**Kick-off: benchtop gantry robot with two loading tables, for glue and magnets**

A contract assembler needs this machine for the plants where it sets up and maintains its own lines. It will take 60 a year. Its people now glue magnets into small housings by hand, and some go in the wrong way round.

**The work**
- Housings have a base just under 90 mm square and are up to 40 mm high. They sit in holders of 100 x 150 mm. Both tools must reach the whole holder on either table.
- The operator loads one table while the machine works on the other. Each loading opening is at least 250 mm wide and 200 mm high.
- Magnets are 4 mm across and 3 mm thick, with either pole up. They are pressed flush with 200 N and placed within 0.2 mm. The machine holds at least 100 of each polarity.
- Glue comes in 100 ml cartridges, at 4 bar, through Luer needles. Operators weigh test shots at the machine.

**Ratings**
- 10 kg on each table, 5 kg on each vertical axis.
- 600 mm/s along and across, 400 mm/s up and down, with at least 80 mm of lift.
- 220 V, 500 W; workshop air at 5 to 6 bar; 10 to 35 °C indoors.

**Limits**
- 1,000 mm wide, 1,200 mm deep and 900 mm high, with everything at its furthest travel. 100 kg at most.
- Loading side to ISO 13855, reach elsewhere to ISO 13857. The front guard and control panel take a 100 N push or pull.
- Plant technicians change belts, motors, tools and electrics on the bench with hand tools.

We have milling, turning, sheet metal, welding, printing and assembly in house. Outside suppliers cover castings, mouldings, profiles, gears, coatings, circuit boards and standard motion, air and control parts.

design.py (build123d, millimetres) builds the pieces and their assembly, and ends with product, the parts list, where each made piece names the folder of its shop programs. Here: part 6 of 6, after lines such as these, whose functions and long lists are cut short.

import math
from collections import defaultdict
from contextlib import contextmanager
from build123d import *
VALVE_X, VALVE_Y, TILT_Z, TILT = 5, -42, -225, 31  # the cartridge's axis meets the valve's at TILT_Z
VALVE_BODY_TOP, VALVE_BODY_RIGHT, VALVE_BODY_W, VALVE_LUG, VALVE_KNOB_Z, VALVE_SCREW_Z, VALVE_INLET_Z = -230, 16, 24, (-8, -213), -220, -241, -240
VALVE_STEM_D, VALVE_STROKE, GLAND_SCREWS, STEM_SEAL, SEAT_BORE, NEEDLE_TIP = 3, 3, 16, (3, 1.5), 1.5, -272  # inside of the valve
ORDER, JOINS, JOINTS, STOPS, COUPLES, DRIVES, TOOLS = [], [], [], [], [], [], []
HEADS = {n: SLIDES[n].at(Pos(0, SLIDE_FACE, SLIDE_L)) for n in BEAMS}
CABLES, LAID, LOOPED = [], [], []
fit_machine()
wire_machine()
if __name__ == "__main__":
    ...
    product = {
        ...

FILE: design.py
        # Rails: 220 V 2.5 A from the fused inlet through the 2-pole mains switch to the control supply, and on through two contactors in series
        #   to the motor supply. Earth goes to its own stud on the bare floor plate, and from six more studs there to the supplies, both sides,
        #   deck, nose and rear panel. Only 48 V and 24 V leave the base.
        #   48 V 7.3 A from the motor supply through the terminal strip to six drivers (80 V), in 1.5 mm2 wire; the shunt regulator holds it under 53 V.
        #   24 V 6.5 A from the control supply to the safety relay and to the motion board (fuse 3 A), which makes 5 V 1 A and 3.3 V from it.
        #   Switched 24 V 1.2 A: from the board's contactors plug through the third pole of both contactors and back.
        # Motors X1, Z1, Y1, X2, Z2, Y2 (3 A a phase): stepper drivers 1 to 6 (4.2 A), each by a cable 4 x 0.75; step, direction and enable
        #   come from the board's driver plugs. The Z motors' cables run in the X drag chains. No encoders: each axis has a home switch,
        #   on a 3-core cable to its home input.
        # Brakes Z1, Z2 (0.25 A), the four valve coils and the dispenser: the board's output plugs, on the switched 24 V. Stack light and fan: on plain 24 V.
        # Start and purge buttons, the nests' part switches (through the Y drag chains) and the cylinders' reed switches: the board's input plugs.
        # Emergency stop (two channels), both curtains (two channels each) and the reset button: to the safety relay. At a trip it drops the dump valve,
        #   which vents punch, shuttle and glue, and tells the board, which brakes X and Y under power (0.07 s, 21 mm). After 0.12 s it opens both
        #   contactors whatever the board does: the motors are dead and the brakes close. It arms again only when reset is pressed and let go, with
        #   both mirror contacts shut; the board's reset input reads that.
        # A bay's curtain is muted only while three switches agree: its table's home switch (NPN) and mute switch (PNP), which must change together,
        #   and its zone switch (PNP, through the glue drag chain), which sees steel only while the glue slide can stop short of that bay.
        # All leads and tubes from the frame reach the floor plate through two loops, which unroll from their ducts for 1000 mm of pull; 910 mm
        #   uncovers all on the plate and the Y motors. The ties round the leads and on the mast, and the loops' sleeves, are left out
        "cables": CABLES,
        # Belts, Y and Z motors, heads and electrics are changed in place; for an X motor its beam is lifted off the columns' pins (four bolts).
        # A Y belt is tensioned with the nose off, its idler's axle slackened through the hole in the cover.
        # The nose passes under the guard pane; for the front Y end plates' screws the pane is slackened and slid up its slots.
        "order": ORDER,
        "show": [
            {"move": {"z1": 55, "x1": 165, "y2": 130}, "seconds": 0.6},
            {"move": {"z1": -15}, "seconds": 0.3},
            {"move": {"valve": 3, "y2": 60}, "seconds": 0.5},
            {"move": {"valve": 0, "z1": 55}, "seconds": 0.3},
            {"move": {"y2": 640, "x2": 100, "x1": -95, "y1": 130}, "seconds": 1.4},
            {"move": {"z2": -60, "z1": -15, "shuttle": 20}, "seconds": 0.4},
            {"move": {"punch": 30, "valve": 3, "y1": 60}, "seconds": 0.5},
            {"move": {"punch": 0, "valve": 0, "z2": -45, "z1": 55}, "seconds": 0.3},
            {"move": {"x2": 135, "shuttle": 0}, "seconds": 0.3},
            {"move": {"z2": -60}, "seconds": 0.1},
            {"move": {"punch": 30}, "seconds": 0.3},
            {"move": {"punch": 0, "z2": 0}, "seconds": 0.3},
            {"move": {"y2": 0, "y1": 640, "x2": 0, "x1": 0, "z1": 0}, "seconds": 1.5},
        ],
        "carries": [{"on": [f"Nest-{n}"], "newtons": 393} for n in (1, 2)],  # 10 kg of work and the punch's 295 N
        "spec": {
            "grams": 75000,
            "volts": 220,
            "watts": 500,
            "flows": [{"of": "glue", "bar": 4, "in": HEADS[1].point((VALVE_BODY_RIGHT + 13, VALVE_Y, VALVE_INLET_Z)), "out": HEADS[1].point((VALVE_X, VALVE_Y, NEEDLE_TIP + 1)),
                       "open": {"valve": VALVE_STROKE}, "shut": {"valve": 0}, "bore": 0.6}],
        },
    }
